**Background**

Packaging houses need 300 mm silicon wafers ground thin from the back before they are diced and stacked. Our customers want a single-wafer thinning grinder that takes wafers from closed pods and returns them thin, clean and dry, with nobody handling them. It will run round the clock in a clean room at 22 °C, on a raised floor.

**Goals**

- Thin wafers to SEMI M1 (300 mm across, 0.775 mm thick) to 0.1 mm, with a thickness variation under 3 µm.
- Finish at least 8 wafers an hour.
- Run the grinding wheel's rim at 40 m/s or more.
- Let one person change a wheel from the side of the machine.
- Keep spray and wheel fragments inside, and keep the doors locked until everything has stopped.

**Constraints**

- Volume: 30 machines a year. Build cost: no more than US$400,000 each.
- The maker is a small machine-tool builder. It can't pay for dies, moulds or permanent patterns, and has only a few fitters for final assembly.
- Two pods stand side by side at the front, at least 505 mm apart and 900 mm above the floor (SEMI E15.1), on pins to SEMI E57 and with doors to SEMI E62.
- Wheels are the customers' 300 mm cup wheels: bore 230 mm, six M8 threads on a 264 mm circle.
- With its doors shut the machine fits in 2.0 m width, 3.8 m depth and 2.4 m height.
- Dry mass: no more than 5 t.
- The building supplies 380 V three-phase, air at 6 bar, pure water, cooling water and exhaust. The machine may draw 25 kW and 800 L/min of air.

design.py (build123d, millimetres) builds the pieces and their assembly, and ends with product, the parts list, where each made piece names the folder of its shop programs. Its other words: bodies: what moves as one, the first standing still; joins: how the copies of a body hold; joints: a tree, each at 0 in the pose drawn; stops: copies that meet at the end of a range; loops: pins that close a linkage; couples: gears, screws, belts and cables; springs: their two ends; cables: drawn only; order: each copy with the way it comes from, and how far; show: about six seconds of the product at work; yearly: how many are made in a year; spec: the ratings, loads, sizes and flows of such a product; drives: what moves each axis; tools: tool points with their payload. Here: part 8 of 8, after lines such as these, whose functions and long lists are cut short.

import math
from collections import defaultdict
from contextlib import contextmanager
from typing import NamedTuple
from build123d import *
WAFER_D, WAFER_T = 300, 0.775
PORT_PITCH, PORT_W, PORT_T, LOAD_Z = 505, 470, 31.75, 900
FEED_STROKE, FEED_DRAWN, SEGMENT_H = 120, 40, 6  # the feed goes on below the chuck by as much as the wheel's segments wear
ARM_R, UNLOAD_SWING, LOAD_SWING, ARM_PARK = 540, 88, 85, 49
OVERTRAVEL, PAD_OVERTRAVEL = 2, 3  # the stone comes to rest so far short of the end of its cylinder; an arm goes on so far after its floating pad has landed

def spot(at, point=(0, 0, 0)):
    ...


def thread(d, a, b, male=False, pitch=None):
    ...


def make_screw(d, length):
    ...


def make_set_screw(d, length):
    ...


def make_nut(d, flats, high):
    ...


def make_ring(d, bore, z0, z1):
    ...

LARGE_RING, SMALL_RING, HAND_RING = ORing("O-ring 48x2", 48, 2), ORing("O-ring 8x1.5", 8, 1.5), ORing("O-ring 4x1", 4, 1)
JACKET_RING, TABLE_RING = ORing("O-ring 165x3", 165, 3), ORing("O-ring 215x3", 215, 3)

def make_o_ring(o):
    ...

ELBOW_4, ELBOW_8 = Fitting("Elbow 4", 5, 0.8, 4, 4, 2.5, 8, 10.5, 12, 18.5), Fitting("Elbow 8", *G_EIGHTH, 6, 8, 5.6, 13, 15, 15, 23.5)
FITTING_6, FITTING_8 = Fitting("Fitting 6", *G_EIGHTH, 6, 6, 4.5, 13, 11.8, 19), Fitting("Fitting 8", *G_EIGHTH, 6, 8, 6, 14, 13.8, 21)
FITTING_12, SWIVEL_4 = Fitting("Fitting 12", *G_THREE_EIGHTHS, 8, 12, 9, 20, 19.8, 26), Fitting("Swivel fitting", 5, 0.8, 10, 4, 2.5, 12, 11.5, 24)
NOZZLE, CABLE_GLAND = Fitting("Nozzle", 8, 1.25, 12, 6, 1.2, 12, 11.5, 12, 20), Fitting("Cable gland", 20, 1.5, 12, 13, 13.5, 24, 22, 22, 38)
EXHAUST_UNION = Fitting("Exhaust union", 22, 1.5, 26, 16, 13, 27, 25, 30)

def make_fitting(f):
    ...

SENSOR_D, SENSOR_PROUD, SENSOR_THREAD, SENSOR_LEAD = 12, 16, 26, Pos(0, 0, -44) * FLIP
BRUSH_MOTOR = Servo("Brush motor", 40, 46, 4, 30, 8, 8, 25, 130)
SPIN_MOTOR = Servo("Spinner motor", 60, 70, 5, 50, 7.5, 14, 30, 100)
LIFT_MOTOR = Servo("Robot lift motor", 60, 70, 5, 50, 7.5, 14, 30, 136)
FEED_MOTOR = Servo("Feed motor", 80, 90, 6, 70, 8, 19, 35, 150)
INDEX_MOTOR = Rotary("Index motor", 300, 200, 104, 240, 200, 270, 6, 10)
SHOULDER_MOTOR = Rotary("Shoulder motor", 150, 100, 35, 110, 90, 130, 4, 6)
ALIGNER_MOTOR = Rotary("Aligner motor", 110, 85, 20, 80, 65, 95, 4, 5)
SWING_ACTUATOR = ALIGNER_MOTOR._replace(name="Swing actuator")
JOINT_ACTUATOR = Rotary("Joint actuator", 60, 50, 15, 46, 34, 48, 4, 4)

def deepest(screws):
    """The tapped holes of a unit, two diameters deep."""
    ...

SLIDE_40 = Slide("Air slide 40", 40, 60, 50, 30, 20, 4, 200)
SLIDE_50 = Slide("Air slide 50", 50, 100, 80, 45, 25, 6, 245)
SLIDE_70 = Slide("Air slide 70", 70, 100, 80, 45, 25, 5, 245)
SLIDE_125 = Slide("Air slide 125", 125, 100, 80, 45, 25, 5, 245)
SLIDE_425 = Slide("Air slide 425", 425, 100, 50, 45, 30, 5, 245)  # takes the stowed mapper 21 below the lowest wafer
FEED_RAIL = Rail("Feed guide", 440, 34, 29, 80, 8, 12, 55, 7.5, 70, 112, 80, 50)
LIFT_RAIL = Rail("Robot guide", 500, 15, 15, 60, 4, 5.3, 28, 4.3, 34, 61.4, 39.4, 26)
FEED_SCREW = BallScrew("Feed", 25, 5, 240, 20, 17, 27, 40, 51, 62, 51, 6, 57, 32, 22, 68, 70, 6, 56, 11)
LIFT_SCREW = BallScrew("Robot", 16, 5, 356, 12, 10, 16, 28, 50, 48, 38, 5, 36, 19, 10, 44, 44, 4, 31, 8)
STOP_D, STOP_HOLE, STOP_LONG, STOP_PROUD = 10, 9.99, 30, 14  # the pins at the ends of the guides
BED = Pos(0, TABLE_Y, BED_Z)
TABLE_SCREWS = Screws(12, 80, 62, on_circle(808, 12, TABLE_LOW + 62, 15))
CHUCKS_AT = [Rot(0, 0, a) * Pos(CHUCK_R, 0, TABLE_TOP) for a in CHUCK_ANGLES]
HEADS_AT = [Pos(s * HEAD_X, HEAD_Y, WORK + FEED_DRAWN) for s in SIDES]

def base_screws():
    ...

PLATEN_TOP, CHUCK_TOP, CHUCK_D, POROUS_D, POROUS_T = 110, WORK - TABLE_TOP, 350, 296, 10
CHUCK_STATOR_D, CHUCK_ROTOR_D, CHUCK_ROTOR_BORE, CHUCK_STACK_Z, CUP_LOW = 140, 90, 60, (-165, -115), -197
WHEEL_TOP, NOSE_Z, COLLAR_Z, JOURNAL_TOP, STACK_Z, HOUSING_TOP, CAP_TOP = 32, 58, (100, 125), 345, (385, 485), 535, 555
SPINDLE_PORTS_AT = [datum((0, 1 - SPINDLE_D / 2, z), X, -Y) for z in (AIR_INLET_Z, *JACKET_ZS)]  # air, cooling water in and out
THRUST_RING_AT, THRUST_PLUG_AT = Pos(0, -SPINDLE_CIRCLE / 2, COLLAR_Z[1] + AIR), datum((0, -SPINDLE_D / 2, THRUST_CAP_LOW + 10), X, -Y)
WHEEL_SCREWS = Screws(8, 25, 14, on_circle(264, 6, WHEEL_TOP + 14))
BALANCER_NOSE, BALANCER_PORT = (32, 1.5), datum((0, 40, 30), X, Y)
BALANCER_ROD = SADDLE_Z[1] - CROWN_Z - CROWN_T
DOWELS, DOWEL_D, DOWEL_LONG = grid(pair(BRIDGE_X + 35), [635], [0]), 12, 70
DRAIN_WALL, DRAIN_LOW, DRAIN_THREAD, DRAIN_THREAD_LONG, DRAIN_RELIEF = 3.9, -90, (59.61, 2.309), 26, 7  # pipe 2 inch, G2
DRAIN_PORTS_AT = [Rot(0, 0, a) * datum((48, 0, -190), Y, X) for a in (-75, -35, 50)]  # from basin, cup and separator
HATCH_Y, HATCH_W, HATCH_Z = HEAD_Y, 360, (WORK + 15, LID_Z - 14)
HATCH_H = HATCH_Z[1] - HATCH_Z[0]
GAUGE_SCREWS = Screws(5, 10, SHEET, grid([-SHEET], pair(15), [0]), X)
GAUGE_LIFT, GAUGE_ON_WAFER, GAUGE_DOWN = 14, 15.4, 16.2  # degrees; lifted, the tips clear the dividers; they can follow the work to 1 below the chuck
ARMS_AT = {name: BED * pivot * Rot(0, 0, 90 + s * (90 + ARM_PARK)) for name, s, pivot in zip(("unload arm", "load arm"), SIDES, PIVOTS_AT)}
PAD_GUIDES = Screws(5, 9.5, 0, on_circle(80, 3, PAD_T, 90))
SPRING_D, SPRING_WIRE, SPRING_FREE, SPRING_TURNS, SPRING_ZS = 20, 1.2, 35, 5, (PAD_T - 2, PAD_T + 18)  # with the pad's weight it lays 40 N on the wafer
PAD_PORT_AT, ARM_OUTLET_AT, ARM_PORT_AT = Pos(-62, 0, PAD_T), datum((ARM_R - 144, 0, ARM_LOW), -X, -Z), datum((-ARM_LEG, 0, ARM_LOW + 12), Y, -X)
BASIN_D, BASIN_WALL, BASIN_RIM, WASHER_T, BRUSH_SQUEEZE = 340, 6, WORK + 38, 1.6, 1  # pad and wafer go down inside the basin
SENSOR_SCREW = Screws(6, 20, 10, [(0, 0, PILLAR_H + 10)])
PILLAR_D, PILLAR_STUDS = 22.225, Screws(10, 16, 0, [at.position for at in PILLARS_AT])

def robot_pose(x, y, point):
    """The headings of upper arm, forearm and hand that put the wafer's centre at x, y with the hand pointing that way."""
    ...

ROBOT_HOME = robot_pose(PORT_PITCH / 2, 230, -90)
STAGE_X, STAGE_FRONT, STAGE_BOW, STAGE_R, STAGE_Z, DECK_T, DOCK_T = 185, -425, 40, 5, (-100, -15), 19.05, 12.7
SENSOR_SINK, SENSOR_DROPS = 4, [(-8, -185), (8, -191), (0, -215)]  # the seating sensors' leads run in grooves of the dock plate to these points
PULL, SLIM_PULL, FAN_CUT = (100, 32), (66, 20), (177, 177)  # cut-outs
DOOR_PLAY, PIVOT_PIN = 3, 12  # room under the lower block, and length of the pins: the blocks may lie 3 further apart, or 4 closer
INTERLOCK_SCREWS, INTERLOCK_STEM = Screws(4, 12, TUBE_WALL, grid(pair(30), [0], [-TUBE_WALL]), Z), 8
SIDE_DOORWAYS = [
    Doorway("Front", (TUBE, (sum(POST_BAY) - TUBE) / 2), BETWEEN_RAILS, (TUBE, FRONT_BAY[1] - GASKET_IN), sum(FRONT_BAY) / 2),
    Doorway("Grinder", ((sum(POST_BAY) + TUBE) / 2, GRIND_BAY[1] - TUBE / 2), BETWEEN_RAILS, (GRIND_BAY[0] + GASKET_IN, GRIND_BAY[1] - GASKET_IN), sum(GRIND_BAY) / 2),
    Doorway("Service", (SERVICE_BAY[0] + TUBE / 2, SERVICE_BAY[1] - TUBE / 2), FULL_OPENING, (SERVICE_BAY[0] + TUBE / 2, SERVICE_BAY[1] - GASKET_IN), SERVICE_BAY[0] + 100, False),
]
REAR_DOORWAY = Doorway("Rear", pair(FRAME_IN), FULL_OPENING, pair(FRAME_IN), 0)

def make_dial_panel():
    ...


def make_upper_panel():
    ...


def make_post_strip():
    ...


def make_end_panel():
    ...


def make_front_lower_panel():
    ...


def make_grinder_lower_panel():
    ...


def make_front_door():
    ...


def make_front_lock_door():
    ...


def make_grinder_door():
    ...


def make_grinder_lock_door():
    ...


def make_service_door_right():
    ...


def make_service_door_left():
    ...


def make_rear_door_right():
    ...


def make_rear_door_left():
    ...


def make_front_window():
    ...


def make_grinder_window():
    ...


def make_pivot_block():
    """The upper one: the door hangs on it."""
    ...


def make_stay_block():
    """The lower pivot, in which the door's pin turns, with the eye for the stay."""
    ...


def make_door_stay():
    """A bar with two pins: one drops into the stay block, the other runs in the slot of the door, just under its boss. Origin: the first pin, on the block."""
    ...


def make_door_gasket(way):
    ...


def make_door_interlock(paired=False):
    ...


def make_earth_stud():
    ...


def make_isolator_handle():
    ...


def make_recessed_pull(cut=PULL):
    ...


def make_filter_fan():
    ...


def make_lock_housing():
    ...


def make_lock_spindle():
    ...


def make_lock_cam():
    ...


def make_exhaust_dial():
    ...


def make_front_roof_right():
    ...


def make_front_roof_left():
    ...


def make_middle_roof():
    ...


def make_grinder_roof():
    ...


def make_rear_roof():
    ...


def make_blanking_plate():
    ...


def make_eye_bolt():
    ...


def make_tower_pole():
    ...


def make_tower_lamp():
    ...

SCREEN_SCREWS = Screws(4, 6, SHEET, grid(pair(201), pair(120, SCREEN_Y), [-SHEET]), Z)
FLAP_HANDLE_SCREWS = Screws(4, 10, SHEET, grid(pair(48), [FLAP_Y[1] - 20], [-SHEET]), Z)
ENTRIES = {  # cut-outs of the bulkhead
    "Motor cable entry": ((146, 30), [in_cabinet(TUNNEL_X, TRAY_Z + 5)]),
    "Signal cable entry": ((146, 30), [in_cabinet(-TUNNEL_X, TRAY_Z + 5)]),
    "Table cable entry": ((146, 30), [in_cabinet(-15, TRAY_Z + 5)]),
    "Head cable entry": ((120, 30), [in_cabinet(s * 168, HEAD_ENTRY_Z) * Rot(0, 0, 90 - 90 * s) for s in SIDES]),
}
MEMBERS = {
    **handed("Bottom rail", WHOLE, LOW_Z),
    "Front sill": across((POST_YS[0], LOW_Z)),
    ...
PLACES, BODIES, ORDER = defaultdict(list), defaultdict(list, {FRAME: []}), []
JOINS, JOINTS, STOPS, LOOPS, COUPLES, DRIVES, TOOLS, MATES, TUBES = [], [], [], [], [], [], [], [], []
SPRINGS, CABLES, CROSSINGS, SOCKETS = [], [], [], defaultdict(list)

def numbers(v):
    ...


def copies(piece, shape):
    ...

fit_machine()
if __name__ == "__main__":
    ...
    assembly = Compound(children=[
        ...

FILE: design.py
        *copies("Dial panel", make_dial_panel()),  # Dial panel
        *copies("Upper panel", make_upper_panel()),  # Upper panel
        *copies("Post strip", make_post_strip()),  # Post strip
        *copies("End panel", make_end_panel()),  # End panel
        *copies("Exhaust dial", make_exhaust_dial()),  # Exhaust dial
        *copies("Panel nut M50", make_nut(50, 58, 6)),  # Panel nut M50
        *copies("Front lower panel", make_front_lower_panel()),  # Front lower panel
        *copies("Slim pull", make_recessed_pull(SLIM_PULL)),  # Slim pull
        *copies("Grinder lower panel", make_grinder_lower_panel()),  # Grinder lower panel
        *copies("Pivot block", make_pivot_block()),  # Pivot block
        *copies("Door interlock", make_door_interlock()),  # Door interlock
        *copies("Twin door interlock", make_door_interlock(paired=True)),  # Twin door interlock
        *copies("Stay block", make_stay_block()),  # Stay block
        *copies("Door stay", make_door_stay()),  # Door stay
        *copies("Front door gasket", make_door_gasket(SIDE_DOORWAYS[0])),  # Front door gasket
        *copies("Grinder door gasket", make_door_gasket(SIDE_DOORWAYS[1])),  # Grinder door gasket
        *copies("Service door gasket", make_door_gasket(SIDE_DOORWAYS[2])),  # Service door gasket
        *copies("Rear door gasket", make_door_gasket(REAR_DOORWAY)),  # Rear door gasket
        *copies("Earth stud", make_earth_stud()),  # Earth stud
        *copies("Isolator handle", make_isolator_handle()),  # Isolator handle
        *copies("Front door", make_front_door()),  # Front door
        *copies("Front window", make_front_window()),  # Front window
        *copies("Pivot pin", make_ring(5, 0, 0, PIVOT_PIN)),  # Pivot pin
        *copies("Front lock door", make_front_lock_door()),  # Front lock door
        *copies("Lock housing", make_lock_housing()),  # Lock housing
        *copies("Lock spindle", make_lock_spindle()),  # Lock spindle
        *copies("Lock cam", make_lock_cam()),  # Lock cam
        *copies("Grinder door", make_grinder_door()),  # Grinder door
        *copies("Grinder window", make_grinder_window()),  # Grinder window
        *copies("Grinder lock door", make_grinder_lock_door()),  # Grinder lock door
        *copies("Service door right", make_service_door_right()),  # Service door right
        *copies("Rear door right", make_rear_door_right()),  # Rear door right
        *copies("Filter fan", make_filter_fan()),  # Filter fan
        *copies("Service door left", make_service_door_left()),  # Service door left
        *copies("Rear door left", make_rear_door_left()),  # Rear door left
        *copies("Rear roof", make_rear_roof()),  # Rear roof
        *copies("Eye bolt", make_eye_bolt()),  # Eye bolt
        *copies("Front roof right", make_front_roof_right()),  # Front roof right
        *copies("Middle roof", make_middle_roof()),  # Middle roof
        *copies("Grinder roof", make_grinder_roof()),  # Grinder roof
        *copies("Front roof left", make_front_roof_left()),  # Front roof left
        *copies("Blanking plate", make_blanking_plate()),  # Blanking plate
        *copies("Tower pole", make_tower_pole()),  # Tower pole
        *copies("Green tower lamp", make_tower_lamp()),  # Green tower lamp
        *copies("Amber tower lamp", make_tower_lamp()),  # Amber tower lamp
        *copies("Red tower lamp", make_tower_lamp()),  # Red tower lamp
        *copies("Elbow 4", make_fitting(ELBOW_4)),  # Elbow 4
        *copies("Elbow 8", make_fitting(ELBOW_8)),  # Elbow 8
        *copies("Fitting 6", make_fitting(FITTING_6)),  # Fitting 6
        *copies("Fitting 8", make_fitting(FITTING_8)),  # Fitting 8
        *copies("Fitting 12", make_fitting(FITTING_12)),  # Fitting 12
        *copies("Swivel fitting", make_fitting(SWIVEL_4)),  # Swivel fitting
        *copies("Cable gland", make_fitting(CABLE_GLAND)),  # Cable gland
        *copies("O-ring 48x2", make_o_ring(LARGE_RING)),  # O-ring 48x2
        *copies("O-ring 8x1.5", make_o_ring(SMALL_RING)),  # O-ring 8x1.5
        *copies("O-ring 4x1", make_o_ring(HAND_RING)),  # O-ring 4x1
        *copies("O-ring 165x3", make_o_ring(JACKET_RING)),  # O-ring 165x3
        *copies("O-ring 215x3", make_o_ring(TABLE_RING)),  # O-ring 215x3
        *copies("Nut M12", make_nut(12, 18, 6)),  # Nut M12
        *copies("Washer M6", make_ring(18, 6.4, 0, WASHER_T)),  # Washer M6
        *copies("Screw M3x8", make_screw(3, 8)),  # Screw M3x8
        *copies("Screw M4x5", make_screw(4, 5)),  # Screw M4x5
        *copies("Screw M4x6", make_screw(4, 6)),  # Screw M4x6
        *copies("Screw M4x8", make_screw(4, 8)),  # Screw M4x8
        *copies("Screw M4x10", make_screw(4, 10)),  # Screw M4x10
        *copies("Screw M4x12", make_screw(4, 12)),  # Screw M4x12
        *copies("Screw M4x16", make_screw(4, 16)),  # Screw M4x16
        *copies("Screw M4x20", make_screw(4, 20)),  # Screw M4x20
        *copies("Screw M4x25", make_screw(4, 25)),  # Screw M4x25
        *copies("Screw M4x30", make_screw(4, 30)),  # Screw M4x30
        *copies("Screw M5x10", make_screw(5, 10)),  # Screw M5x10
        *copies("Screw M5x16", make_screw(5, 16)),  # Screw M5x16
        *copies("Screw M5x20", make_screw(5, 20)),  # Screw M5x20
        *copies("Screw M5x30", make_screw(5, 30)),  # Screw M5x30
        *copies("Screw M5x35", make_screw(5, 35)),  # Screw M5x35
        *copies("Screw M6x12", make_screw(6, 12)),  # Screw M6x12
        *copies("Screw M6x16", make_screw(6, 16)),  # Screw M6x16
        *copies("Screw M6x20", make_screw(6, 20)),  # Screw M6x20
        *copies("Screw M6x25", make_screw(6, 25)),  # Screw M6x25
        *copies("Screw M6x30", make_screw(6, 30)),  # Screw M6x30
        *copies("Screw M6x35", make_screw(6, 35)),  # Screw M6x35
        *copies("Screw M6x55", make_screw(6, 55)),  # Screw M6x55
        *copies("Screw M8x25", make_screw(8, 25)),  # Screw M8x25
        *copies("Screw M8x30", make_screw(8, 30)),  # Screw M8x30
        *copies("Screw M8x35", make_screw(8, 35)),  # Screw M8x35
        *copies("Screw M8x45", make_screw(8, 45)),  # Screw M8x45
        *copies("Screw M8x60", make_screw(8, 60)),  # Screw M8x60
        *copies("Screw M8x80", make_screw(8, 80)),  # Screw M8x80
        *copies("Screw M10x25", make_screw(10, 25)),  # Screw M10x25
        *copies("Screw M10x30", make_screw(10, 30)),  # Screw M10x30
        *copies("Screw M12x45", make_screw(12, 45)),  # Screw M12x45
        *copies("Screw M12x55", make_screw(12, 55)),  # Screw M12x55
        *copies("Screw M12x80", make_screw(12, 80)),  # Screw M12x80
        *copies("Screw M16x55", make_screw(16, 55)),  # Screw M16x55
        *copies("Screw M20x70", make_screw(20, 70)),  # Screw M20x70
        *copies("Set screw M3x4", make_set_screw(3, 4)),  # Set screw M3x4
        *copies("Set screw M4x8", make_set_screw(4, 8)),  # Set screw M4x8
        *copies("Set screw M6x6", make_set_screw(6, 6)),  # Set screw M6x6
        *copies("Set screw M8x8", make_set_screw(8, 8)),  # Set screw M8x8
        *copies("Set screw M12x25", make_set_screw(12, 25)),  # Set screw M12x25
    ])


# ================================================================ product
def made(material, finish, *names):
    return {name: {"folder": name.lower().replace(" ", "_"), "material": material, "finish": finish} for name in names}


def bought(what, material, *parts):
    """parts: (piece, finish, grams) or (piece, finish, grams, threads)."""
    return {name: {"bought": what, "material": material, "finish": finish, "grams": grams, **({"threads": threads[0]} if threads else {})} for name, finish, grams, *threads in parts}


def male(d, z0, z1, pitch=None):
    return [thread(d, (0, 0, z0), (0, 0, z1), True, pitch)]


def female(d, z0, z1, pitch=None):
    return [thread(d, (0, 0, z0), (0, 0, z1), False, pitch)]


def servo_unit(m, what, case, shaft):
    return bought(what, "aluminium and steel", (f"{m.name} case", "black paint", case), (f"{m.name} shaft", "steel", shaft))


def rotary_unit(m, what, case, output):
    return bought(what, "aluminium and steel", (f"{m.name} case", "black paint", case, deepest(m.base_screws(0)).threads()), (f"{m.name} output", "nickel", output, deepest(m.face_screws(0)).threads()))


def slide_unit(s, what, body, table):
    return bought(what, "aluminium and steel", (f"{s.name} body", "aluminium", body), (f"{s.name} table", "steel", table, deepest(s.table_screws(0)).threads()))


def rail_unit(g, what, rail, carriage):
    return bought(what, "bearing steel", (f"{g.name} rail", "ground steel", rail), (f"{g.name} carriage", "ground steel", carriage, deepest(g.block_screws(0)).threads()))


def screw_units(b, what, screw, nut, support, housing, inner):
    return (bought(what, "bearing steel", (f"{b.name} ball screw", "ground steel", screw, male(b.journal, -b.inner, -b.inner - b.lock, 1)), (f"{b.name} ball nut", "steel", nut))
            | bought(support, "steel", (f"{b.name} support housing", "blackened steel", housing), (f"{b.name} support inner", "ground steel", inner)))


def fitting_unit(f, what, material, grams):
    return bought(what, material, (f.name, "white plastic" if material == "PVDF" else "stainless steel", grams, male(f.d, 0, -f.long, f.pitch)))


def robot_move(x, y, point):
    a, b, c = (now - home for now, home in zip(robot_pose(x, y, point), ROBOT_HOME))
    return {"shoulder": round(a, 1), "elbow": round(b - a, 1), "wrist": round(c - b, 1)}


BLUE, GREY, WHITE, PORT_GREY, FRAME_PAINT = "#04407f paint", "#d3d2c9 paint", "#f6fafa paint", "#a29b97 paint", "#cbcbad paint"
PIECES = {
    # grinding unit
    **made("cast iron GJL-300", "#7d858c paint", "Base", "Bridge", "Saddle"),
    **made("cast iron GJL-300", "nickel", "Index table"),
    **made("steel C45", "nickel", "Index motor seat", "Index hub", "Crown plate", "Bearing hanger"),
    **made("stainless steel 420", "ground steel", "Work spindle shaft", "Chuck platen", "Spindle shaft", "Wheel mount"),
    **made("bronze CuSn12", "bronze", "Work bearing sleeve", "Air bearing sleeve", "Thrust cap", "Gallery ring"),
    **made("stainless steel 304", "stainless steel", "Work spindle housing", "Spindle housing", "Spinner shaft", "Outer spacer", "Inner spacer", "Facility block", "Pillar", "Chamber floor", "Chamber upstand", "Drain stub", "Chamber wall right",
           "Chamber wall left", "Chamber roof", "Chamber baffle", "Chamber hood", "Chamber curtain", "Chamber lid", "Wheel door", "Door flag", "Table cover", "Table divider", "Drip tray", "Drip collar",
           "Gantry foot", "Gantry post", "Gantry beam", "Gantry plate"),
    **made("ceramic Al2O3", "#ece6d6 plastic", "Chuck frame"),
    **made("ceramic Al2O3", "#6c625a plastic", "Porous plate", "Pad plate"),  # porous grade, pores 10 to 25 um
    **made("PP", "#e9e6c4 plastic", "Duct flange", "Exhaust branch", "Exhaust riser", "Pressure tap", "Spinner cup", "Brush basin", "Drain header"),
    **made("rubber EPDM", "black rubber", "Spindle wiper"),
    # handling
    **made("aluminium 6061-T6", "anodised aluminium", "Hose comb", "Loop comb", "Motor cup", "Spindle cap", "Motor seat", "Arm mast", "Transfer arm", "Pad spider", "Pad holder", "Scrub disc", "Spinner housing", "Cup post", "Cup arm", "Robot mast",
           "Robot nut block", "Robot shelf", "Upper arm", "Forearm", "Wrist bracket", "Hand holder", "Stage deck", "Dock riser", "Door arm", "Door carrier", "Mapper bracket", "Mapper fork"),
    **made("aluminium 5052-H32", "anodised aluminium", "Cleaner bracket", "Upper arm lid", "Forearm lid"),
    **made("aluminium A356", WHITE, "Robot column"),
    **made("PEEK", "#b5a58c plastic", "Spinner chuck", "Aligner pedestal", "Vacuum gland"),
    **made("ceramic Al2O3", "#303234 plastic", "Robot hand", "Hand cover"),
    # load ports
    **made("aluminium 6061-T6", PORT_GREY, "Port plate", "Port door", "Dock plate"),
    **made("steel DC01", PORT_GREY, "Port cover", "Stage top", "Stage rim"),
    **made("mild steel S235", PORT_GREY, "Stage post"),
    **made("stainless steel 420", "stainless steel", "Pod pin", "Door pin", "Latch key", "Pod clamp"),
    **made("acrylic", "#22201f plastic", "Port badge"),
    **made("FR4", "green plastic", "Port board"),
    # frame and covers
    **made("mild steel S235", FRAME_PAINT, *MEMBERS, "Frame boss", "Corner gusset", "Centre mullion", "Outer mullion", "Robot sole", "Cabinet floor"),
    **made("mild steel S235", "#bdb9b1 paint", "Port divider"),
    **made("steel DC01", FRAME_PAINT, "Vented floor", "Ceiling", "Partition"),
    **made("mild steel S235", "zinc steel", "Bulkhead"),
    **made("steel C45", "zinc steel", "Door stay"),
    **made("galvanised steel DX51D", "zinc steel", "Cable tray"),
    **made("steel DC01", GREY, "Vent panel", "Dial panel", "Upper panel", "Post strip", "End panel", "Front lower panel", "Grinder lower panel", "Front door", "Front lock door", "Grinder door", "Grinder lock door",
           "Service door right", "Service door left", "Rear door right", "Rear door left"),
    **made("stainless steel 304", "stainless steel", "Pivot block", "Stay block", "Hanger peg"),
    **made("steel DC01", WHITE, "Front roof right", "Front roof left", "Middle roof", "Grinder roof", "Rear roof"),
    **made("steel DC01", BLUE, "Fascia header", "Wing face right", "Wing face left", "Wing rim", "Console face", "Console rim", "Console back", "Keyboard flap"),
    **made("mild steel S235", BLUE, "Wing post", "Console post"),
    **made("aluminium 5052-H32", "#8b8b96 paint", "Button plate"),
    **made("aluminium 5052-H32", "#1c2733 paint", "Flap trim"),
    **made("PC ESD", "#8e93b4 clear", "Front window", "Grinder window"),
    **made("acrylic", "white plastic", "Name plate"),
    **made("acrylic", "#cdd8ee plastic", "Blanking plate"),
    # drives, guides and bearings
    **servo_unit(BRUSH_MOTOR, "sealed AC servo motor with planetary gear 10 to 1, shaft with flat, 40 square, 230 V 100 W, 2.7 N m, 300 rpm", 760, 45),
    **servo_unit(SPIN_MOTOR, "sealed AC servo motor, plain shaft, 60 square, 230 V 400 W, 3000 rpm", 1190, 110),
    **servo_unit(LIFT_MOTOR, "AC servo motor with brake, plain shaft, 60 square, 230 V 400 W, 3000 rpm", 1425, 135),
    **servo_unit(FEED_MOTOR, "AC servo motor with brake, plain shaft, 80 square, 230 V 750 W, 3000 rpm", 2600, 280),
    **rotary_unit(INDEX_MOTOR, "hollow direct-drive motor 300 x 200, bore 104, 400 V, 150 N m, 160 rpm", 33000, 22000),
    **bought("frameless torque motor 140 x 50 with Hall sensors, potted, 230 V, 10 N m, 500 rpm", "steel and copper", ("Chuck motor stator", "black paint", 3700), ("Chuck motor rotor", "steel", 1350)),
    **rotary_unit(SHOULDER_MOTOR, "clean-room hollow direct-drive motor 150 x 100, bore 35, 230 V, 10 N m, 500 rpm", 4200, 2800),
    **rotary_unit(ALIGNER_MOTOR, "hollow direct-drive motor 110 x 85, bore 20, 230 V, 3 N m, 500 rpm", 2400, 1600),
    **rotary_unit(SWING_ACTUATOR, "hollow servo actuator 110 x 85 with strain wave gear 100 to 1, 24 N m, 230 V 100 W", 1900, 700),
    **rotary_unit(JOINT_ACTUATOR, "hollow servo actuator 60 x 50 with strain wave gear 50 to 1, 5.4 N m, 230 V 40 W", 470, 150),

    **bought("built-in spindle motor 170 x 100 with cooling jacket, 400 V 7.5 kW, 24 N m, 3000 rpm", "steel and copper", ("Spindle motor stator", "copper", 12500), ("Spindle motor rotor", "steel", 4300)),
    **slide_unit(SLIDE_40, "guided air cylinder, twin bore 16, stroke 40, end lock, two position sensors", 400, 150),
    **slide_unit(SLIDE_50, "guided air cylinder, bore 25, stroke 50, ball guide for 60 N m, end lock, two position sensors", 1300, 500),
    **slide_unit(SLIDE_70, "guided air cylinder, bore 25, stroke 70, two position sensors", 1400, 500),
    **slide_unit(SLIDE_125, "guided air cylinder, bore 25, stroke 125, end lock, two position sensors", 1750, 500),
    **slide_unit(SLIDE_425, "guided rodless air cylinder, bore 25, stroke 425, end lock, two-channel stroke scale", 1900, 400),
    **bought("pneumatic vane actuator 30, 90 degrees, 0.8 N m at 5 bar", "aluminium and steel", ("Vane actuator case", "aluminium", 60), ("Vane actuator shaft", "steel", 8)),
    **bought("low-friction air cylinder 50 x 125, 880 N pull at 5 bar", "aluminium and steel", ("Balance cylinder body", "aluminium", 1150, male(BALANCER_NOSE[0], 0, -22, BALANCER_NOSE[1])),
             ("Balance cylinder rod", "chrome", 430, male(12, BALANCER_ROD, BALANCER_ROD - 20))),
    **rail_unit(FEED_RAIL, "profile rail with two preloaded carriages 35, 440 long", 2770, 1450),
    **rail_unit(LIFT_RAIL, "profile rail with two carriages 15, 500 long", 720, 180),
    **screw_units(FEED_SCREW, "ball screw and nut 25 x 5, ground C3, thread 240 long", 1100, 380, "flanged fixed-end bearing unit for a 20 journal, paired angular contact, pilot 57", 641, 123),
    **screw_units(LIFT_SCREW, "ball screw and nut 16 x 5, thread 356 long", 580, 220, "flanged fixed-end bearing unit for a 12 journal, paired angular contact, pilot 36", 130, 25),
    **bought("bellows coupling with clamp hubs 15 N m, 49 x 59, bores 17 and 19", "aluminium and steel", ("Feed coupling", "aluminium", 215)),
    **bought("bellows coupling with clamp hubs 10 N m, 40 x 44, bores 14 and 10", "aluminium and steel", ("Robot coupling", "aluminium", 110)),
    **bought("bellows coupling with clamp hubs 10 N m, 40 x 44, bore 14", "aluminium and steel", ("Spinner coupling", "aluminium", 110)),
    **bought("bolted crossed roller bearing 780 x 920 x 60, sealed", "bearing steel", ("Index bearing outer", "ground steel", 44000), ("Index bearing inner", "ground steel", 31000, TABLE_SCREWS.threads())),
    **bought("sealed stainless spindle ball bearing 25 x 47 x 12, contact angle 15 degrees", "bearing steel", ("Spinner bearing outer", "ground steel", 43), ("Spinner bearing inner", "ground steel", 35)),
    **bought("rotary union for water and vacuum, face sealed, M16 x 1.5, 3500 rpm", "stainless steel", ("Rotary union body", "stainless steel", 650), ("Rotary union stem", "steel", 110, male(16, -2, -16, 1.5))),
    **bought("slip ring with rotary union, endless, 9 rings for 230 V 5 A, earth and 24 signal rings, 3 air and 3 vacuum passages", "stainless steel", ("Slip ring stator", "stainless steel", 9500), ("Slip ring rotor", "aluminium", 3500)),
    **bought("rotary shaft seal 30 x 37 x 5 with PTFE-faced lip, for dry running and vacuum, 10 m/s", "rubber FKM", ("Lip seal", "black rubber", 4)),
    # process
    **bought("diamond cup wheel 300, vitrified, grit 325", "aluminium and diamond", ("Coarse wheel", "aluminium", 1950, WHEEL_SCREWS.threads())),
    **bought("diamond cup wheel 300, resin bond, grit 3 to 6 um", "aluminium and diamond", ("Fine wheel", "aluminium", 1950, WHEEL_SCREWS.threads())),
    **bought("two-probe in-process thickness gauge with pneumatic lift actuator, 0.1 um", "stainless steel", ("Gauge head", "stainless steel", 900, GAUGE_SCREWS.threads()), ("Gauge fingers", "steel", 120)),
    **bought("alumina dressing stone ring 150 x 12", "ceramic", ("Chuck stone", "#d8cfc0 plastic", 400)),
    **bought("PVA sponge disc brush 150 x 13", "PVA", ("Brush", "#dfe8f0 plastic", 60)),
    **bought("PVA sponge bar brush 304 x 40 x 13, moulded on a stainless core", "PVA", ("Wafer brush", "#dfe8f0 plastic", 300)),
    **fitting_unit(NOZZLE, "PVDF spray nozzle M8 with push-in elbow for 6 mm tube", "PVDF", 7),
    **bought("inductive sensor M12 x 1, non-flush, 4 mm, PNP, 24 V", "stainless steel", ("Limit sensor", "stainless steel", 30, male(SENSOR_D, 0, -SENSOR_THREAD, 1))),
    **bought("reflective line sensor for wafer edge and notch, 24 V", "aluminium", ("Notch sensor", "black paint", 90)),
    **bought("self-adhesive point leak sensor 24 x 14, PNP, 24 V", "PVC", ("Leak sensor", "white plastic", 12)),
    **bought("wafer protrusion sensor, 24 V", "PBT", ("Sill sensor", "#55504c plastic", 6)),
    **bought("through-beam light sensor head M4, sender or receiver, 24 V", "stainless steel", ("Mapper eye", "steel", 2, male(4, 0, -10))),
    **bought("flanged plunger seating sensor M6, 24 V", "stainless steel", ("Seating sensor", "steel", 3, male(6, 0, SENSOR_SINK - DOCK_T))),
    **bought("silicone suction ring 30", "silicone", ("Suction ring", "#7b746f rubber", 2)),
    "Wafer": {"bought": "silicon wafer 300 x 0.775", "material": "silicon", "finish": "#5c6470 plastic", "grams": 127, "prop": True},
    # cabinet fittings
    **bought("low-profile fan filter unit 1175 x 575 with inlet guard, U15, 980 m3/h, motor 230 V 170 W", "aluminium", ("Filter unit filter", "white paint", 6500), ("Filter unit box", "zinc steel", 11000), ("Filter unit fan", "black paint", 2500)),
    **bought("snap-in recessed pull 110 x 42", "ABS", ("Recessed pull", "#8f918f plastic", 20)),
    **bought("snap-in recessed pull 76 x 30", "ABS", ("Slim pull", "#b9b8b2 plastic", 10)),
    **bought("cabinet filter fan, cut-out 177, 105 m3/h, 230 V 19 W, slim", "ABS", ("Filter fan", "#c9c9c4 plastic", 1300)),
    **bought("magnetic guard-locking safety switch 76 x 15, 24 V", "PBT", ("Door interlock", "#d9b520 plastic", 90, INTERLOCK_SCREWS.threads())),
    **bought("magnetic guard-locking safety switch for double doors 120 x 15, 24 V", "PBT", ("Twin door interlock", "#d9b520 plastic", 140, INTERLOCK_SCREWS.threads())),
    **{f"{way.name} door gasket": {"bought": f"self-adhesive steel-cored lip seal, joined to a frame {way.span[1] - way.span[0]:.0f} x {way.zs[1] - way.zs[0]:.0f}", "material": "rubber EPDM", "finish": "black rubber", "grams": grams}
       for way, grams in zip((*SIDE_DOORWAYS, REAR_DOORWAY), (600, 650, 420, 600))},
    **bought("earthing weld stud M6 with ring lug and nut", "steel", ("Earth stud", "copper", 10)),
    **bought("padlockable door-coupling rotary handle 66 x 66, M22", "PA6", ("Isolator handle", "#b3170f plastic", 90, male(22, 0, -16, 1.5))),
    **bought("long-reach quarter-turn key lock M22 with detent brake", "zinc", ("Lock housing", "#55534f paint", 45, male(22, 0, -20, 1.5)), ("Lock spindle", "chrome", 65), ("Lock cam", "zinc steel", 28)),
    **bought("weld-on torque hinge 340 long, 90 degree stop, 4 N m", "stainless steel 304", ("Hinge fixed leaf", "#1c2733 paint", 120), ("Hinge moving leaf", "#1c2733 paint", 85)),
    **bought("weld-on swing latch 28 with wing and friction brake", "stainless steel 304", ("Hatch latch base", "stainless steel", 5), ("Hatch latch bar", "stainless steel", 17)),
    **bought(f"self-adhesive bead seal 17 x 3, joined to a frame {HATCH_W} x {HATCH_H}", "rubber EPDM", ("Hatch seal", "black rubber", 60)),
    **bought("bow handle 96, tapped M4", "stainless steel", ("Flap handle", "chrome", 70, FLAP_HANDLE_SCREWS.threads())),
    **bought("flush differential pressure gauge 60, 0 to 500 Pa", "ABS", ("Exhaust dial", "#a9a79d plastic", 90, male(50, 0, -22, 1.5))),
    **bought("damped levelling mount 160 for 1500 kg, stud M20 x 1.5", "steel", ("Machine mount", "grey paint", 3580, male(20, 0, 110, 1.5))),
    **bought("levelling foot M16, base 80", "steel", ("Levelling foot", "zinc steel", 600, male(16, 32, 119))),
    **bought("forged lifting eye M16 for 700 kg, zinc-plated", "steel", ("Eye bolt", "zinc steel", 273, male(16, 0, -27))),
    # controls
    **bought("panel computer with 19 inch touch screen, 24 V 60 W", "aluminium and glass", ("Monitor", "black plastic", 5600, SCREEN_SCREWS.threads()), ("Monitor screen", "#e2eaf8 plastic", 700)),
    **bought("compact industrial keyboard, USB", "ABS", ("Keyboard", "black plastic", 550)),
    **bought("emergency stop button 22 mm, 40 mm head, twist release, 2 NC, with yellow collar", "PA6", ("Stop body", "#d8b52a plastic", 46, male(22, 0, -16, 1.5)), ("Stop head", "#b3170f plastic", 14)),
    **bought("lit push button 22 mm, momentary, 1 NO, 24 V", "PA6", ("Button body", "chrome", 42, male(22, 0, -16, 1.5)), ("Red button", "#a3221b plastic", 3), ("Green button", "#4d7a68 plastic", 3), ("Yellow button", "#d6c83e plastic", 3)),
    **bought("self-adhesive status lamp bar, 8 LEDs at 30, 24 V", "PC", ("Port lamps", "#26201e plastic", 110)),
    **bought("light tower 40 mm, 3 segments, stem M12, LED 24 V", "PC", ("Tower pole", "#c9c7c4 plastic", 140, male(12, 0, -10, 1)), ("Green tower lamp", "#35a026 plastic", 40), ("Amber tower lamp", "#d4b226 plastic", 40), ("Red tower lamp", "#981c12 plastic", 40)),
    **bought("moulded-case breaker 4-pole 50 A 25 kA, with rotary drive and shaft", "PA6", ("Main breaker", "#3a3c40 plastic", 1350)),
    **bought("terminal box 5 x 16 mm2, 400 V 63 A, with gland for a 5 x 10 mm2 cable", "PC", ("Mains terminal box", "#c9c9c4 plastic", 700)),
    **bought("frequency inverter 7.5 kW with braking resistor, 400 V, 17 A, 150 x 232 x 232", "aluminium and plastic", ("Spindle inverter", "#3a3c40 plastic", 3600)),
    **bought("servo drive 3 kW, 400 V, 100 x 180 x 200", "aluminium and plastic", ("Index drive", "#3a3c40 plastic", 2800)),
    **bought("two-axis servo drive 2 x 0.75 kW, 230 V, 100 x 168 x 180", "aluminium and plastic", ("Large servo drive", "#3a3c40 plastic", 2300)),
    **bought("three-axis servo drive 3 x 0.75 kW, 230 V, 130 x 168 x 195", "aluminium and plastic", ("Chuck drive", "#3a3c40 plastic", 3100)),
    **bought("three-axis servo drive 3 x 0.4 kW, 230 V, 90 x 168 x 195", "aluminium and plastic", ("Small servo drive", "#3a3c40 plastic", 1900)),
    **bought("slotted wiring duct 80 x 80, 1380 long", "PVC", ("Wiring duct", "grey plastic", 700)),
    **bought("snap-on lid for wiring duct 80, 1380 long", "PVC", ("Wiring duct lid", "grey plastic", 280)),
    **bought("top-hat rail 35 x 7.5, 1380 long", "steel", ("Mounting rail", "zinc steel", 480)),
    **bought("top-hat rail 35 x 7.5, 550 long", "steel", ("Terminal rail", "zinc steel", 190)),
    **{name: {"bought": f"snap-in multiple cable gland plate with strain relief, cut-out {w} x {h}, pierced for the {name.split()[0].lower()} cables", "material": "PA6", "finish": "#4a4c50 plastic", "grams": 60} for name, ((w, h), _) in ENTRIES.items()},
    **bought("grommet for a 40 hole in a 4.8 wall", "rubber EPDM", ("Hose grommet", "black rubber", 10)),
    **bought("grommet for a 40 hole in a 3.8 wall", "rubber EPDM", ("Console grommet", "black rubber", 10)),
    **bought("miniature circuit breaker, three modules, C6 to C20 as listed with the cables, rail clip", "PA6", ("Circuit breaker", "#dcdcd6 plastic", 350)),
    **bought("distribution block 4-pole 100 A, rail clip", "PA6", ("Distribution block", "#8d9096 plastic", 330)),
    **bought("compact starter with overload and short-circuit release, 1 to 4 A, coil 24 V DC, rail clip", "PA6", ("Pump starter", "#dcdcd6 plastic", 700)),
    **bought("contactor 3-pole 65 A, coil 24 V DC, rail clip", "PA6", ("Contactor", "#dcdcd6 plastic", 556)),
    **bought("safety relay with standstill monitor, 24 V, rail clip", "PA6", ("Safety relay", "#d9b520 plastic", 300)),
    **bought("power supply 24 V 20 A 480 W, rail clip", "aluminium", ("Power supply", "aluminium", 1039)),
    **bought("PLC CPU with two bus ports, 14 in, 10 out, 24 V, rail clip", "PC", ("Controller", "#4d5a66 plastic", 520)),
    **bought("PLC module 16 in, 16 out, 2 analogue in, 24 V, rail clip", "PC", ("Input output module", "#4d5a66 plastic", 220)),
    **bought("row of 74 terminals 4 mm2, the 24 V feeds fused, rail clip", "PA6", ("Terminal row", "grey plastic", 690)),
    **bought("row of 6 earth terminals 16 mm2, rail clip", "PA6", ("Earth terminal row", "#9fb928 plastic", 280)),
    # utilities
    **bought("air service unit G1/2, filter-regulator and mist separator, 3000 L/min", "aluminium", ("Air service unit", "aluminium", 1400)),
    **bought("membrane air dryer G1/2, 1000 L/min", "aluminium", ("Air dryer", "aluminium", 1900)),
    **bought("air distributor with precision regulator, check valves and pressure switch, 24 V", "aluminium", ("Air distributor", "aluminium", 2600)),
    **bought("valve island, 8 twin valves with closed centre, three with pressure regulator, 24 V", "aluminium", ("Valve island", "aluminium", 2400)),
    **bought("manifold of 8 solenoid valves, two as a pair with closed centre, with vacuum ejector, 24 V 0.4 W each", "aluminium", ("Port valve block", "aluminium", 1100)),
    **bought("manifold of 8 solenoid valves with flow switches for pure water, 24 V", "PP", ("Water valve block", "white plastic", 2200)),
    **bought("manifold of 8 vacuum and release solenoid valves with vacuum switches, 24 V", "PP", ("Vacuum valve block", "white plastic", 2200)),
    **bought("vacuum water separator G1/2 with level switch, 24 V", "aluminium", ("Water separator", "aluminium", 1900)),
    **bought("diaphragm drain pump with two check valves and level input, 3 L/min from -0.9 bar, 24 V 20 W", "PP", ("Drain pump", "white plastic", 600)),
    **bought("cooling water solenoid valve, shut without power, with flow switch and check valve in the return, 24 V 5 W", "stainless steel", ("Cooling valve", "stainless steel", 900)),
    **bought("oil-free vane vacuum pump on rubber buffers and a base plate, 25 m3/h, 400 V 0.75 kW", "cast iron", ("Vacuum pump", "#3f5f86 paint", 24000)),
    **bought("air receiver 12 litres, 11 bar, with check and safety valves", "steel", ("Air receiver", "#3f5f86 paint", 9000)),
    **fitting_unit(ELBOW_4, "push-in swivel elbow M5 for 4 mm tube", "stainless steel", 14),
    **fitting_unit(ELBOW_8, "push-in swivel elbow G1/8 for 8 mm tube", "stainless steel", 30),
    **fitting_unit(FITTING_6, "push-in fitting G1/8 for 6 mm tube", "stainless steel", 14),
    **fitting_unit(FITTING_8, "push-in fitting G1/8 for 8 mm tube", "stainless steel", 17),
    **fitting_unit(FITTING_12, "push-in fitting G3/8 for 12 mm tube", "stainless steel", 44),
    **fitting_unit(EXHAUST_UNION, "push-in bulkhead union M22 x 1.5 for 16 mm tube", "stainless steel", 110),
    **fitting_unit(SWIVEL_4, "ball-bearing rotary push-in fitting M5, long thread, for 4 mm tube, 500 rpm", "stainless steel", 15),
    **fitting_unit(CABLE_GLAND, "screening elbow cable gland M20 x 1.5 for 13 mm cable", "stainless steel", 85),
    **bought("hose barb M3 for 4 x 2.5 tube", "stainless steel", ("Hose barb", "stainless steel", 0.6, male(3, 0, -3))),
    **{o.name: {"bought": f"ORING {o.bore}x{o.cord}", "material": "rubber FKM"} for o in (LARGE_RING, SMALL_RING, HAND_RING, JACKET_RING, TABLE_RING)},
    # fasteners
    **{name: {"bought": f"ISO4762 {name.split()[-1]}"} for name in PLACES if name.startswith("Screw M")},
    **{name: {"bought": f"ISO4026 {name.split()[-1]}"} for name in PLACES if name.startswith("Set screw M")},
    "Nut M20": {"bought": "ISO4032 M20x1.5"},
    "Nut M12": {"bought": "ISO4035 M12x1"},
    "Washer M6": {"bought": "ISO7093 M6"},
    "Dowel": {"bought": f"ISO2338 {DOWEL_D}x{DOWEL_LONG}"},
    **bought(f"hardened dowel pin {STOP_D} m6 x {STOP_LONG}, ISO 8734", "bearing steel", ("Stop pin", "ground steel", 18)),
    "Pivot pin": {"bought": f"ISO2338 5x{PIVOT_PIN}"},
    **bought("shoulder screw 6 x 30, M5, ISO 7379, A2", "stainless steel", ("Shoulder screw", "stainless steel", 10.4, male(PAD_GUIDES.d, -2.4, -PAD_GUIDES.length))),
    **bought(f"compression spring, wire {SPRING_WIRE}, outside {SPRING_D}, free length {SPRING_FREE}, ground ends", "stainless spring steel", ("Pad spring", "stainless steel", 2.6)),
    **bought("precision lock nut M12 x 1", "steel", ("Lock nut M12", "blackened steel", 9, female(12, 0, 8, 1))),
    **bought("precision lock nut M20 x 1", "steel", ("Lock nut M20", "blackened steel", 28, female(20, 0, 11, 1))),
    **bought("precision lock nut M25 x 1.5", "steel", ("Lock nut M25", "blackened steel", 23, female(25, 0, 10, 1.5))),
    **bought("panel nut M22 x 1.5", "brass", ("Panel nut M22", "nickel", 8, female(22, 0, 5, 1.5))),
    **bought("panel nut M50 x 1.5", "PA6", ("Panel nut M50", "black plastic", 8, female(50, 0, 6, 1.5))),
}
PIECES["Pillar"]["threads"] = male(PILLAR_STUDS.d, -3, -PILLAR_STUDS.length) + SENSOR_SCREW.threads()
PIECES["Base"]["threads"] = [hole for screws in (*base_screws(), PILLAR_STUDS) for hole in screws.threads()]
PIECES["Drain stub"]["threads"] = male(DRAIN_THREAD[0], DRAIN_LOW, DRAIN_LOW + DRAIN_THREAD_LONG, DRAIN_THREAD[1])
PIECES["Drain header"]["threads"] = female(DRAIN_THREAD[0], DRAIN_LOW, DRAIN_LOW + DRAIN_THREAD_LONG, DRAIN_THREAD[1]) + [FITTING_12.thread(at) for at in DRAIN_PORTS_AT]

ON_WAFER = round(WAFER_T, 1)
WORKING, PAD_DOWN = ON_WAFER - FEED_DRAWN, ON_WAFER + PAD_OVERTRAVEL - SLIDE_50.stroke
SHOW = [
    {"move": {"port 2 clamp": 90, "port 2 dock": 70, "port 2 key 1": 90, "port 2 key 2": 90, "keyboard flap": 90, **{f"right door {k}": 88 for k in (1, 2, 3, 4)},
              "cleaner lift": SLIDE_125.stroke - OVERTRAVEL - BRUSH_SQUEEZE, "chuck stone": 720, "chuck brush": 720}, "seconds": 1},
    {"move": {"port 2 door": 40, "cleaner lift": 0, "load arm": ARM_PARK - LOAD_SWING, "aligner": 360}, "seconds": 0.5},
    {"move": {"port 2 door lift": SLIDE_425.stroke, "robot lift": 150, "unload arm": ARM_PARK}, "seconds": 0.7},
    {"move": {**robot_move(PORT_PITCH / 2, 20, -90), "load arm lift": PAD_DOWN, "unload arm lift": PAD_DOWN, "coarse feed": 70, "fine feed": 70}, "seconds": 0.5},
    {"move": {"load arm lift": 0, "unload arm lift": 0}, "seconds": 0.3},
    {"move": {**robot_move(PORT_PITCH / 2, -195, -90), "unload arm": ARM_PARK - UNLOAD_SWING, "index": 120}, "seconds": 1},
    {"move": {**robot_move(PORT_PITCH / 2, 20, -90), "load arm": ARM_PARK, "unload arm": -10, "coarse feed": WORKING, "fine feed": WORKING, "coarse spindle": 720, "fine spindle": 720,
              "coarse gauge": GAUGE_ON_WAFER, "fine gauge": GAUGE_ON_WAFER}, "seconds": 1},
    {"move": {**robot_move(PORT_PITCH / 2, 230, -90), "unload arm": 0, "cup lift": 70, "coarse spindle": 2520, "fine spindle": 2520, "spinner": 1440, "wafer brush": 720,
              "flip": 180, "filter fan": 1440, **{f"chuck {k}": 360 for k in (1, 2, 3)}}, "seconds": 1.5, "steady": True},
]


def flow(medium, bar, bore, inlet, outlet):
    return {"of": medium, "bar": bar, "bore": bore, "in": numbers(inlet), "out": numbers(outlet)}


HEAD_AT, CHUCK_AT, ARM_AT = BED * HEADS_AT[0], BED * CHUCKS_AT[0], ARMS_AT["load arm"]
FLOWS = [
    flow("water", 3, 4, spot(HEAD_AT, (0, 0, CAP_TOP - 30)), spot(HEAD_AT, (30, 0, 31))),  # through the spindle to the wheel
    flow("water", 2, 4, *[spot(HEAD_AT * at, (0, 0, -14)) for at in SPINDLE_PORTS_AT[1:]]),  # round the stator
    flow("air", 5, 3, spot(HEAD_AT * SPINDLE_PORTS_AT[0], (0, 0, -14)), spot(HEAD_AT * THRUST_PLUG_AT, (0, 0, -30))),  # through both galleries to the thrust cap
    flow("vacuum", -0.8, 8, spot(CHUCK_AT, (0, 0, PLATEN_TOP + 10)), spot(CHUCK_AT, (0, 0, CUP_LOW + 30))),
    flow("vacuum", -0.8, 3, spot(ARM_AT * ARM_OUTLET_AT, (0, 0, -9)), spot(ARM_AT * ARM_PORT_AT, (0, 0, -15))),
]
LOADS = [
    {"on": "Coarse wheel-1", "newtons": 300, "way": [0, 0, 1]},  # grinding force
    {"on": "Dock plate-1", "newtons": 90, "way": [0, 0, -1]},  # a full pod
    {"in": "Facility block-1", "bar": 6},
]

product = {
    "name": "300 mm single-wafer thinning grinder",
    "yearly": 30,
    "pieces": PIECES,
    "bodies": dict(BODIES),
    "joins": JOINS,
    "joints": JOINTS,
    "stops": STOPS,
    "loops": LOOPS,
    "couples": COUPLES,
    "springs": SPRINGS,
    "drives": DRIVES,
    "tools": TOOLS,
    # Air, 6 bar, 700 L/min, of which the bearings take 450: facility block > service unit (5 bar) > dryer > receiver, which keeps the bearings afloat for the 2 s in which the spindles stop > distributor.
    #   Distributor > two wheel spindles (8), three chucks (6, by the slip ring), four balance cylinders (6), valve island (8), vacuum valve block (6).
    #   Valve island > slides of both arms, cleaner and cup (two of 4 each), both gauges (4), drying nozzle (6). The cleaner goes down by a regulator of its own at 0.5 bar, so that the stone bears with 75 N and takes 2.3 N m at most.
    # Pure water, 3 bar, 20 L/min: facility block > water valve block > both wheels (8), two spinner nozzles, brush basin, chuck rinse, vacuum valve block (6).
    # Cooling water, 2 bar, 2 L/min a spindle: facility block > cooling valve > jacket > its flow switch > facility block (8).
    # Vacuum, -0.8 bar, 25 m3/h: three chucks (8, by the slip ring), both pads, aligner, spinner and robot hand (4) > vacuum valve block > separator > pump > exhaust union (16) > building.
    # Load ports: distributor (6) > each port's valve block > dock, door and door lift (two of 4 each), clamp, both keys and mapper (two of 3 each), and by its ejector both suction rings (4).
    #   Keys and ejector share a valve. The door lift has two, and stops by its scale wherever the mapper swings in or out.
    # Exhaust: riser > dial (4).
    # Drains: chamber (2 inch), basin, cup, and separator by its drain pump (12) > drain header. What leaks falls into the drip tray, whose sensor shuts all water valves.
    # Mains, 380 V 3N 50 Hz, 22 kW, 40 A: building > mains terminal box > main breaker 50 A, whose handle is on the door > first distribution block > two contactors in series
    #   > second distribution block (single cores 10 mm2). Earth: terminal box > earth row, on the bulkhead and so the frame > base (10 mm2), rear doors (4 mm2), and a core of each mains and motor cable.
    #   First block > pump starter, 2 A > vacuum pump (9). > F6, C6, 220 V > power supply, filter unit and both cabinet fans (6).
    #   Second block (9 each) > F1, F2, C20 > inverters, 17 A > wheel spindles (13). > F5, C10 > index drive, 7 A > index motor (11).
    #   > F3, C16, 220 V > large servo drive, 2 x 4.5 A > feed motors and their brakes (8).
    #   > F4, C16, 220 V, its drives spread over the phases > chuck drive, 3 x 3 A > slip ring > chuck motors (8), and the four small servo drives, to 2.8 A an axis:
    #     chuck stone, chuck brush, load arm (6); unload arm, wafer brush (6), spinner (8); aligner (8), wrist, elbow (4); flip (4), shoulder, robot lift and its brake (8).
    # 24 V, 15 of 20 A: power supply > safety relay, controller, and both terminal rows, where each feed is fused (6).
    #   Safety relay < stop button and seven guard locks, two channels (5). It drops both contactors and the drives' safe torque off, and frees the doors at standstill.
    #   Controller > bus of the drives, panel computer, RS-485 of the ports (5). Panel computer (24 V by 6) < four buttons (4), keyboard (3).
    #   Modules, by the upper row < four feed limits, two wheel doors (4); <> two cooling valves (4), drain pump (6) with the separator's level switch (4), valve island, water and vacuum valve blocks, the distributor's pressure switch (7).
    #   Modules, by the lower row < two gauges (5), notch sensor, leak sensor, two robot limits (4), the slides of both arms, cleaner and cup (3); > light tower (6).
    #   Lower row > each port board, 0.4 A (6) < three seating sensors, sill sensor, mapper eyes (2), three slides (3); > port valves (7), lamps (4).
    "cables": CABLES,
    "order": ORDER,
    "show": SHOW,
    "spec": {
        "grams": 4200000,
        "size": [1785, 3435, 2110],
        "wafer": WAFER_D,
        "rpm": 3000,
        "volts": 380,
        "watts": 22000,
        "bar": 5,
        "wetted": [f"{name}-1" for name in ("Porous plate", "Chuck frame", "Pad plate", "Spinner chuck", "Spinner cup", "Brush basin", "Chamber floor", "Chamber wall right", "Chamber wall left", "Drain stub", "Drain header", "Facility block")],
        "meets": ["deionised water", "silicon slurry"],
        "flows": FLOWS,
        "loads": LOADS,
        "mates": MATES,
    },
}
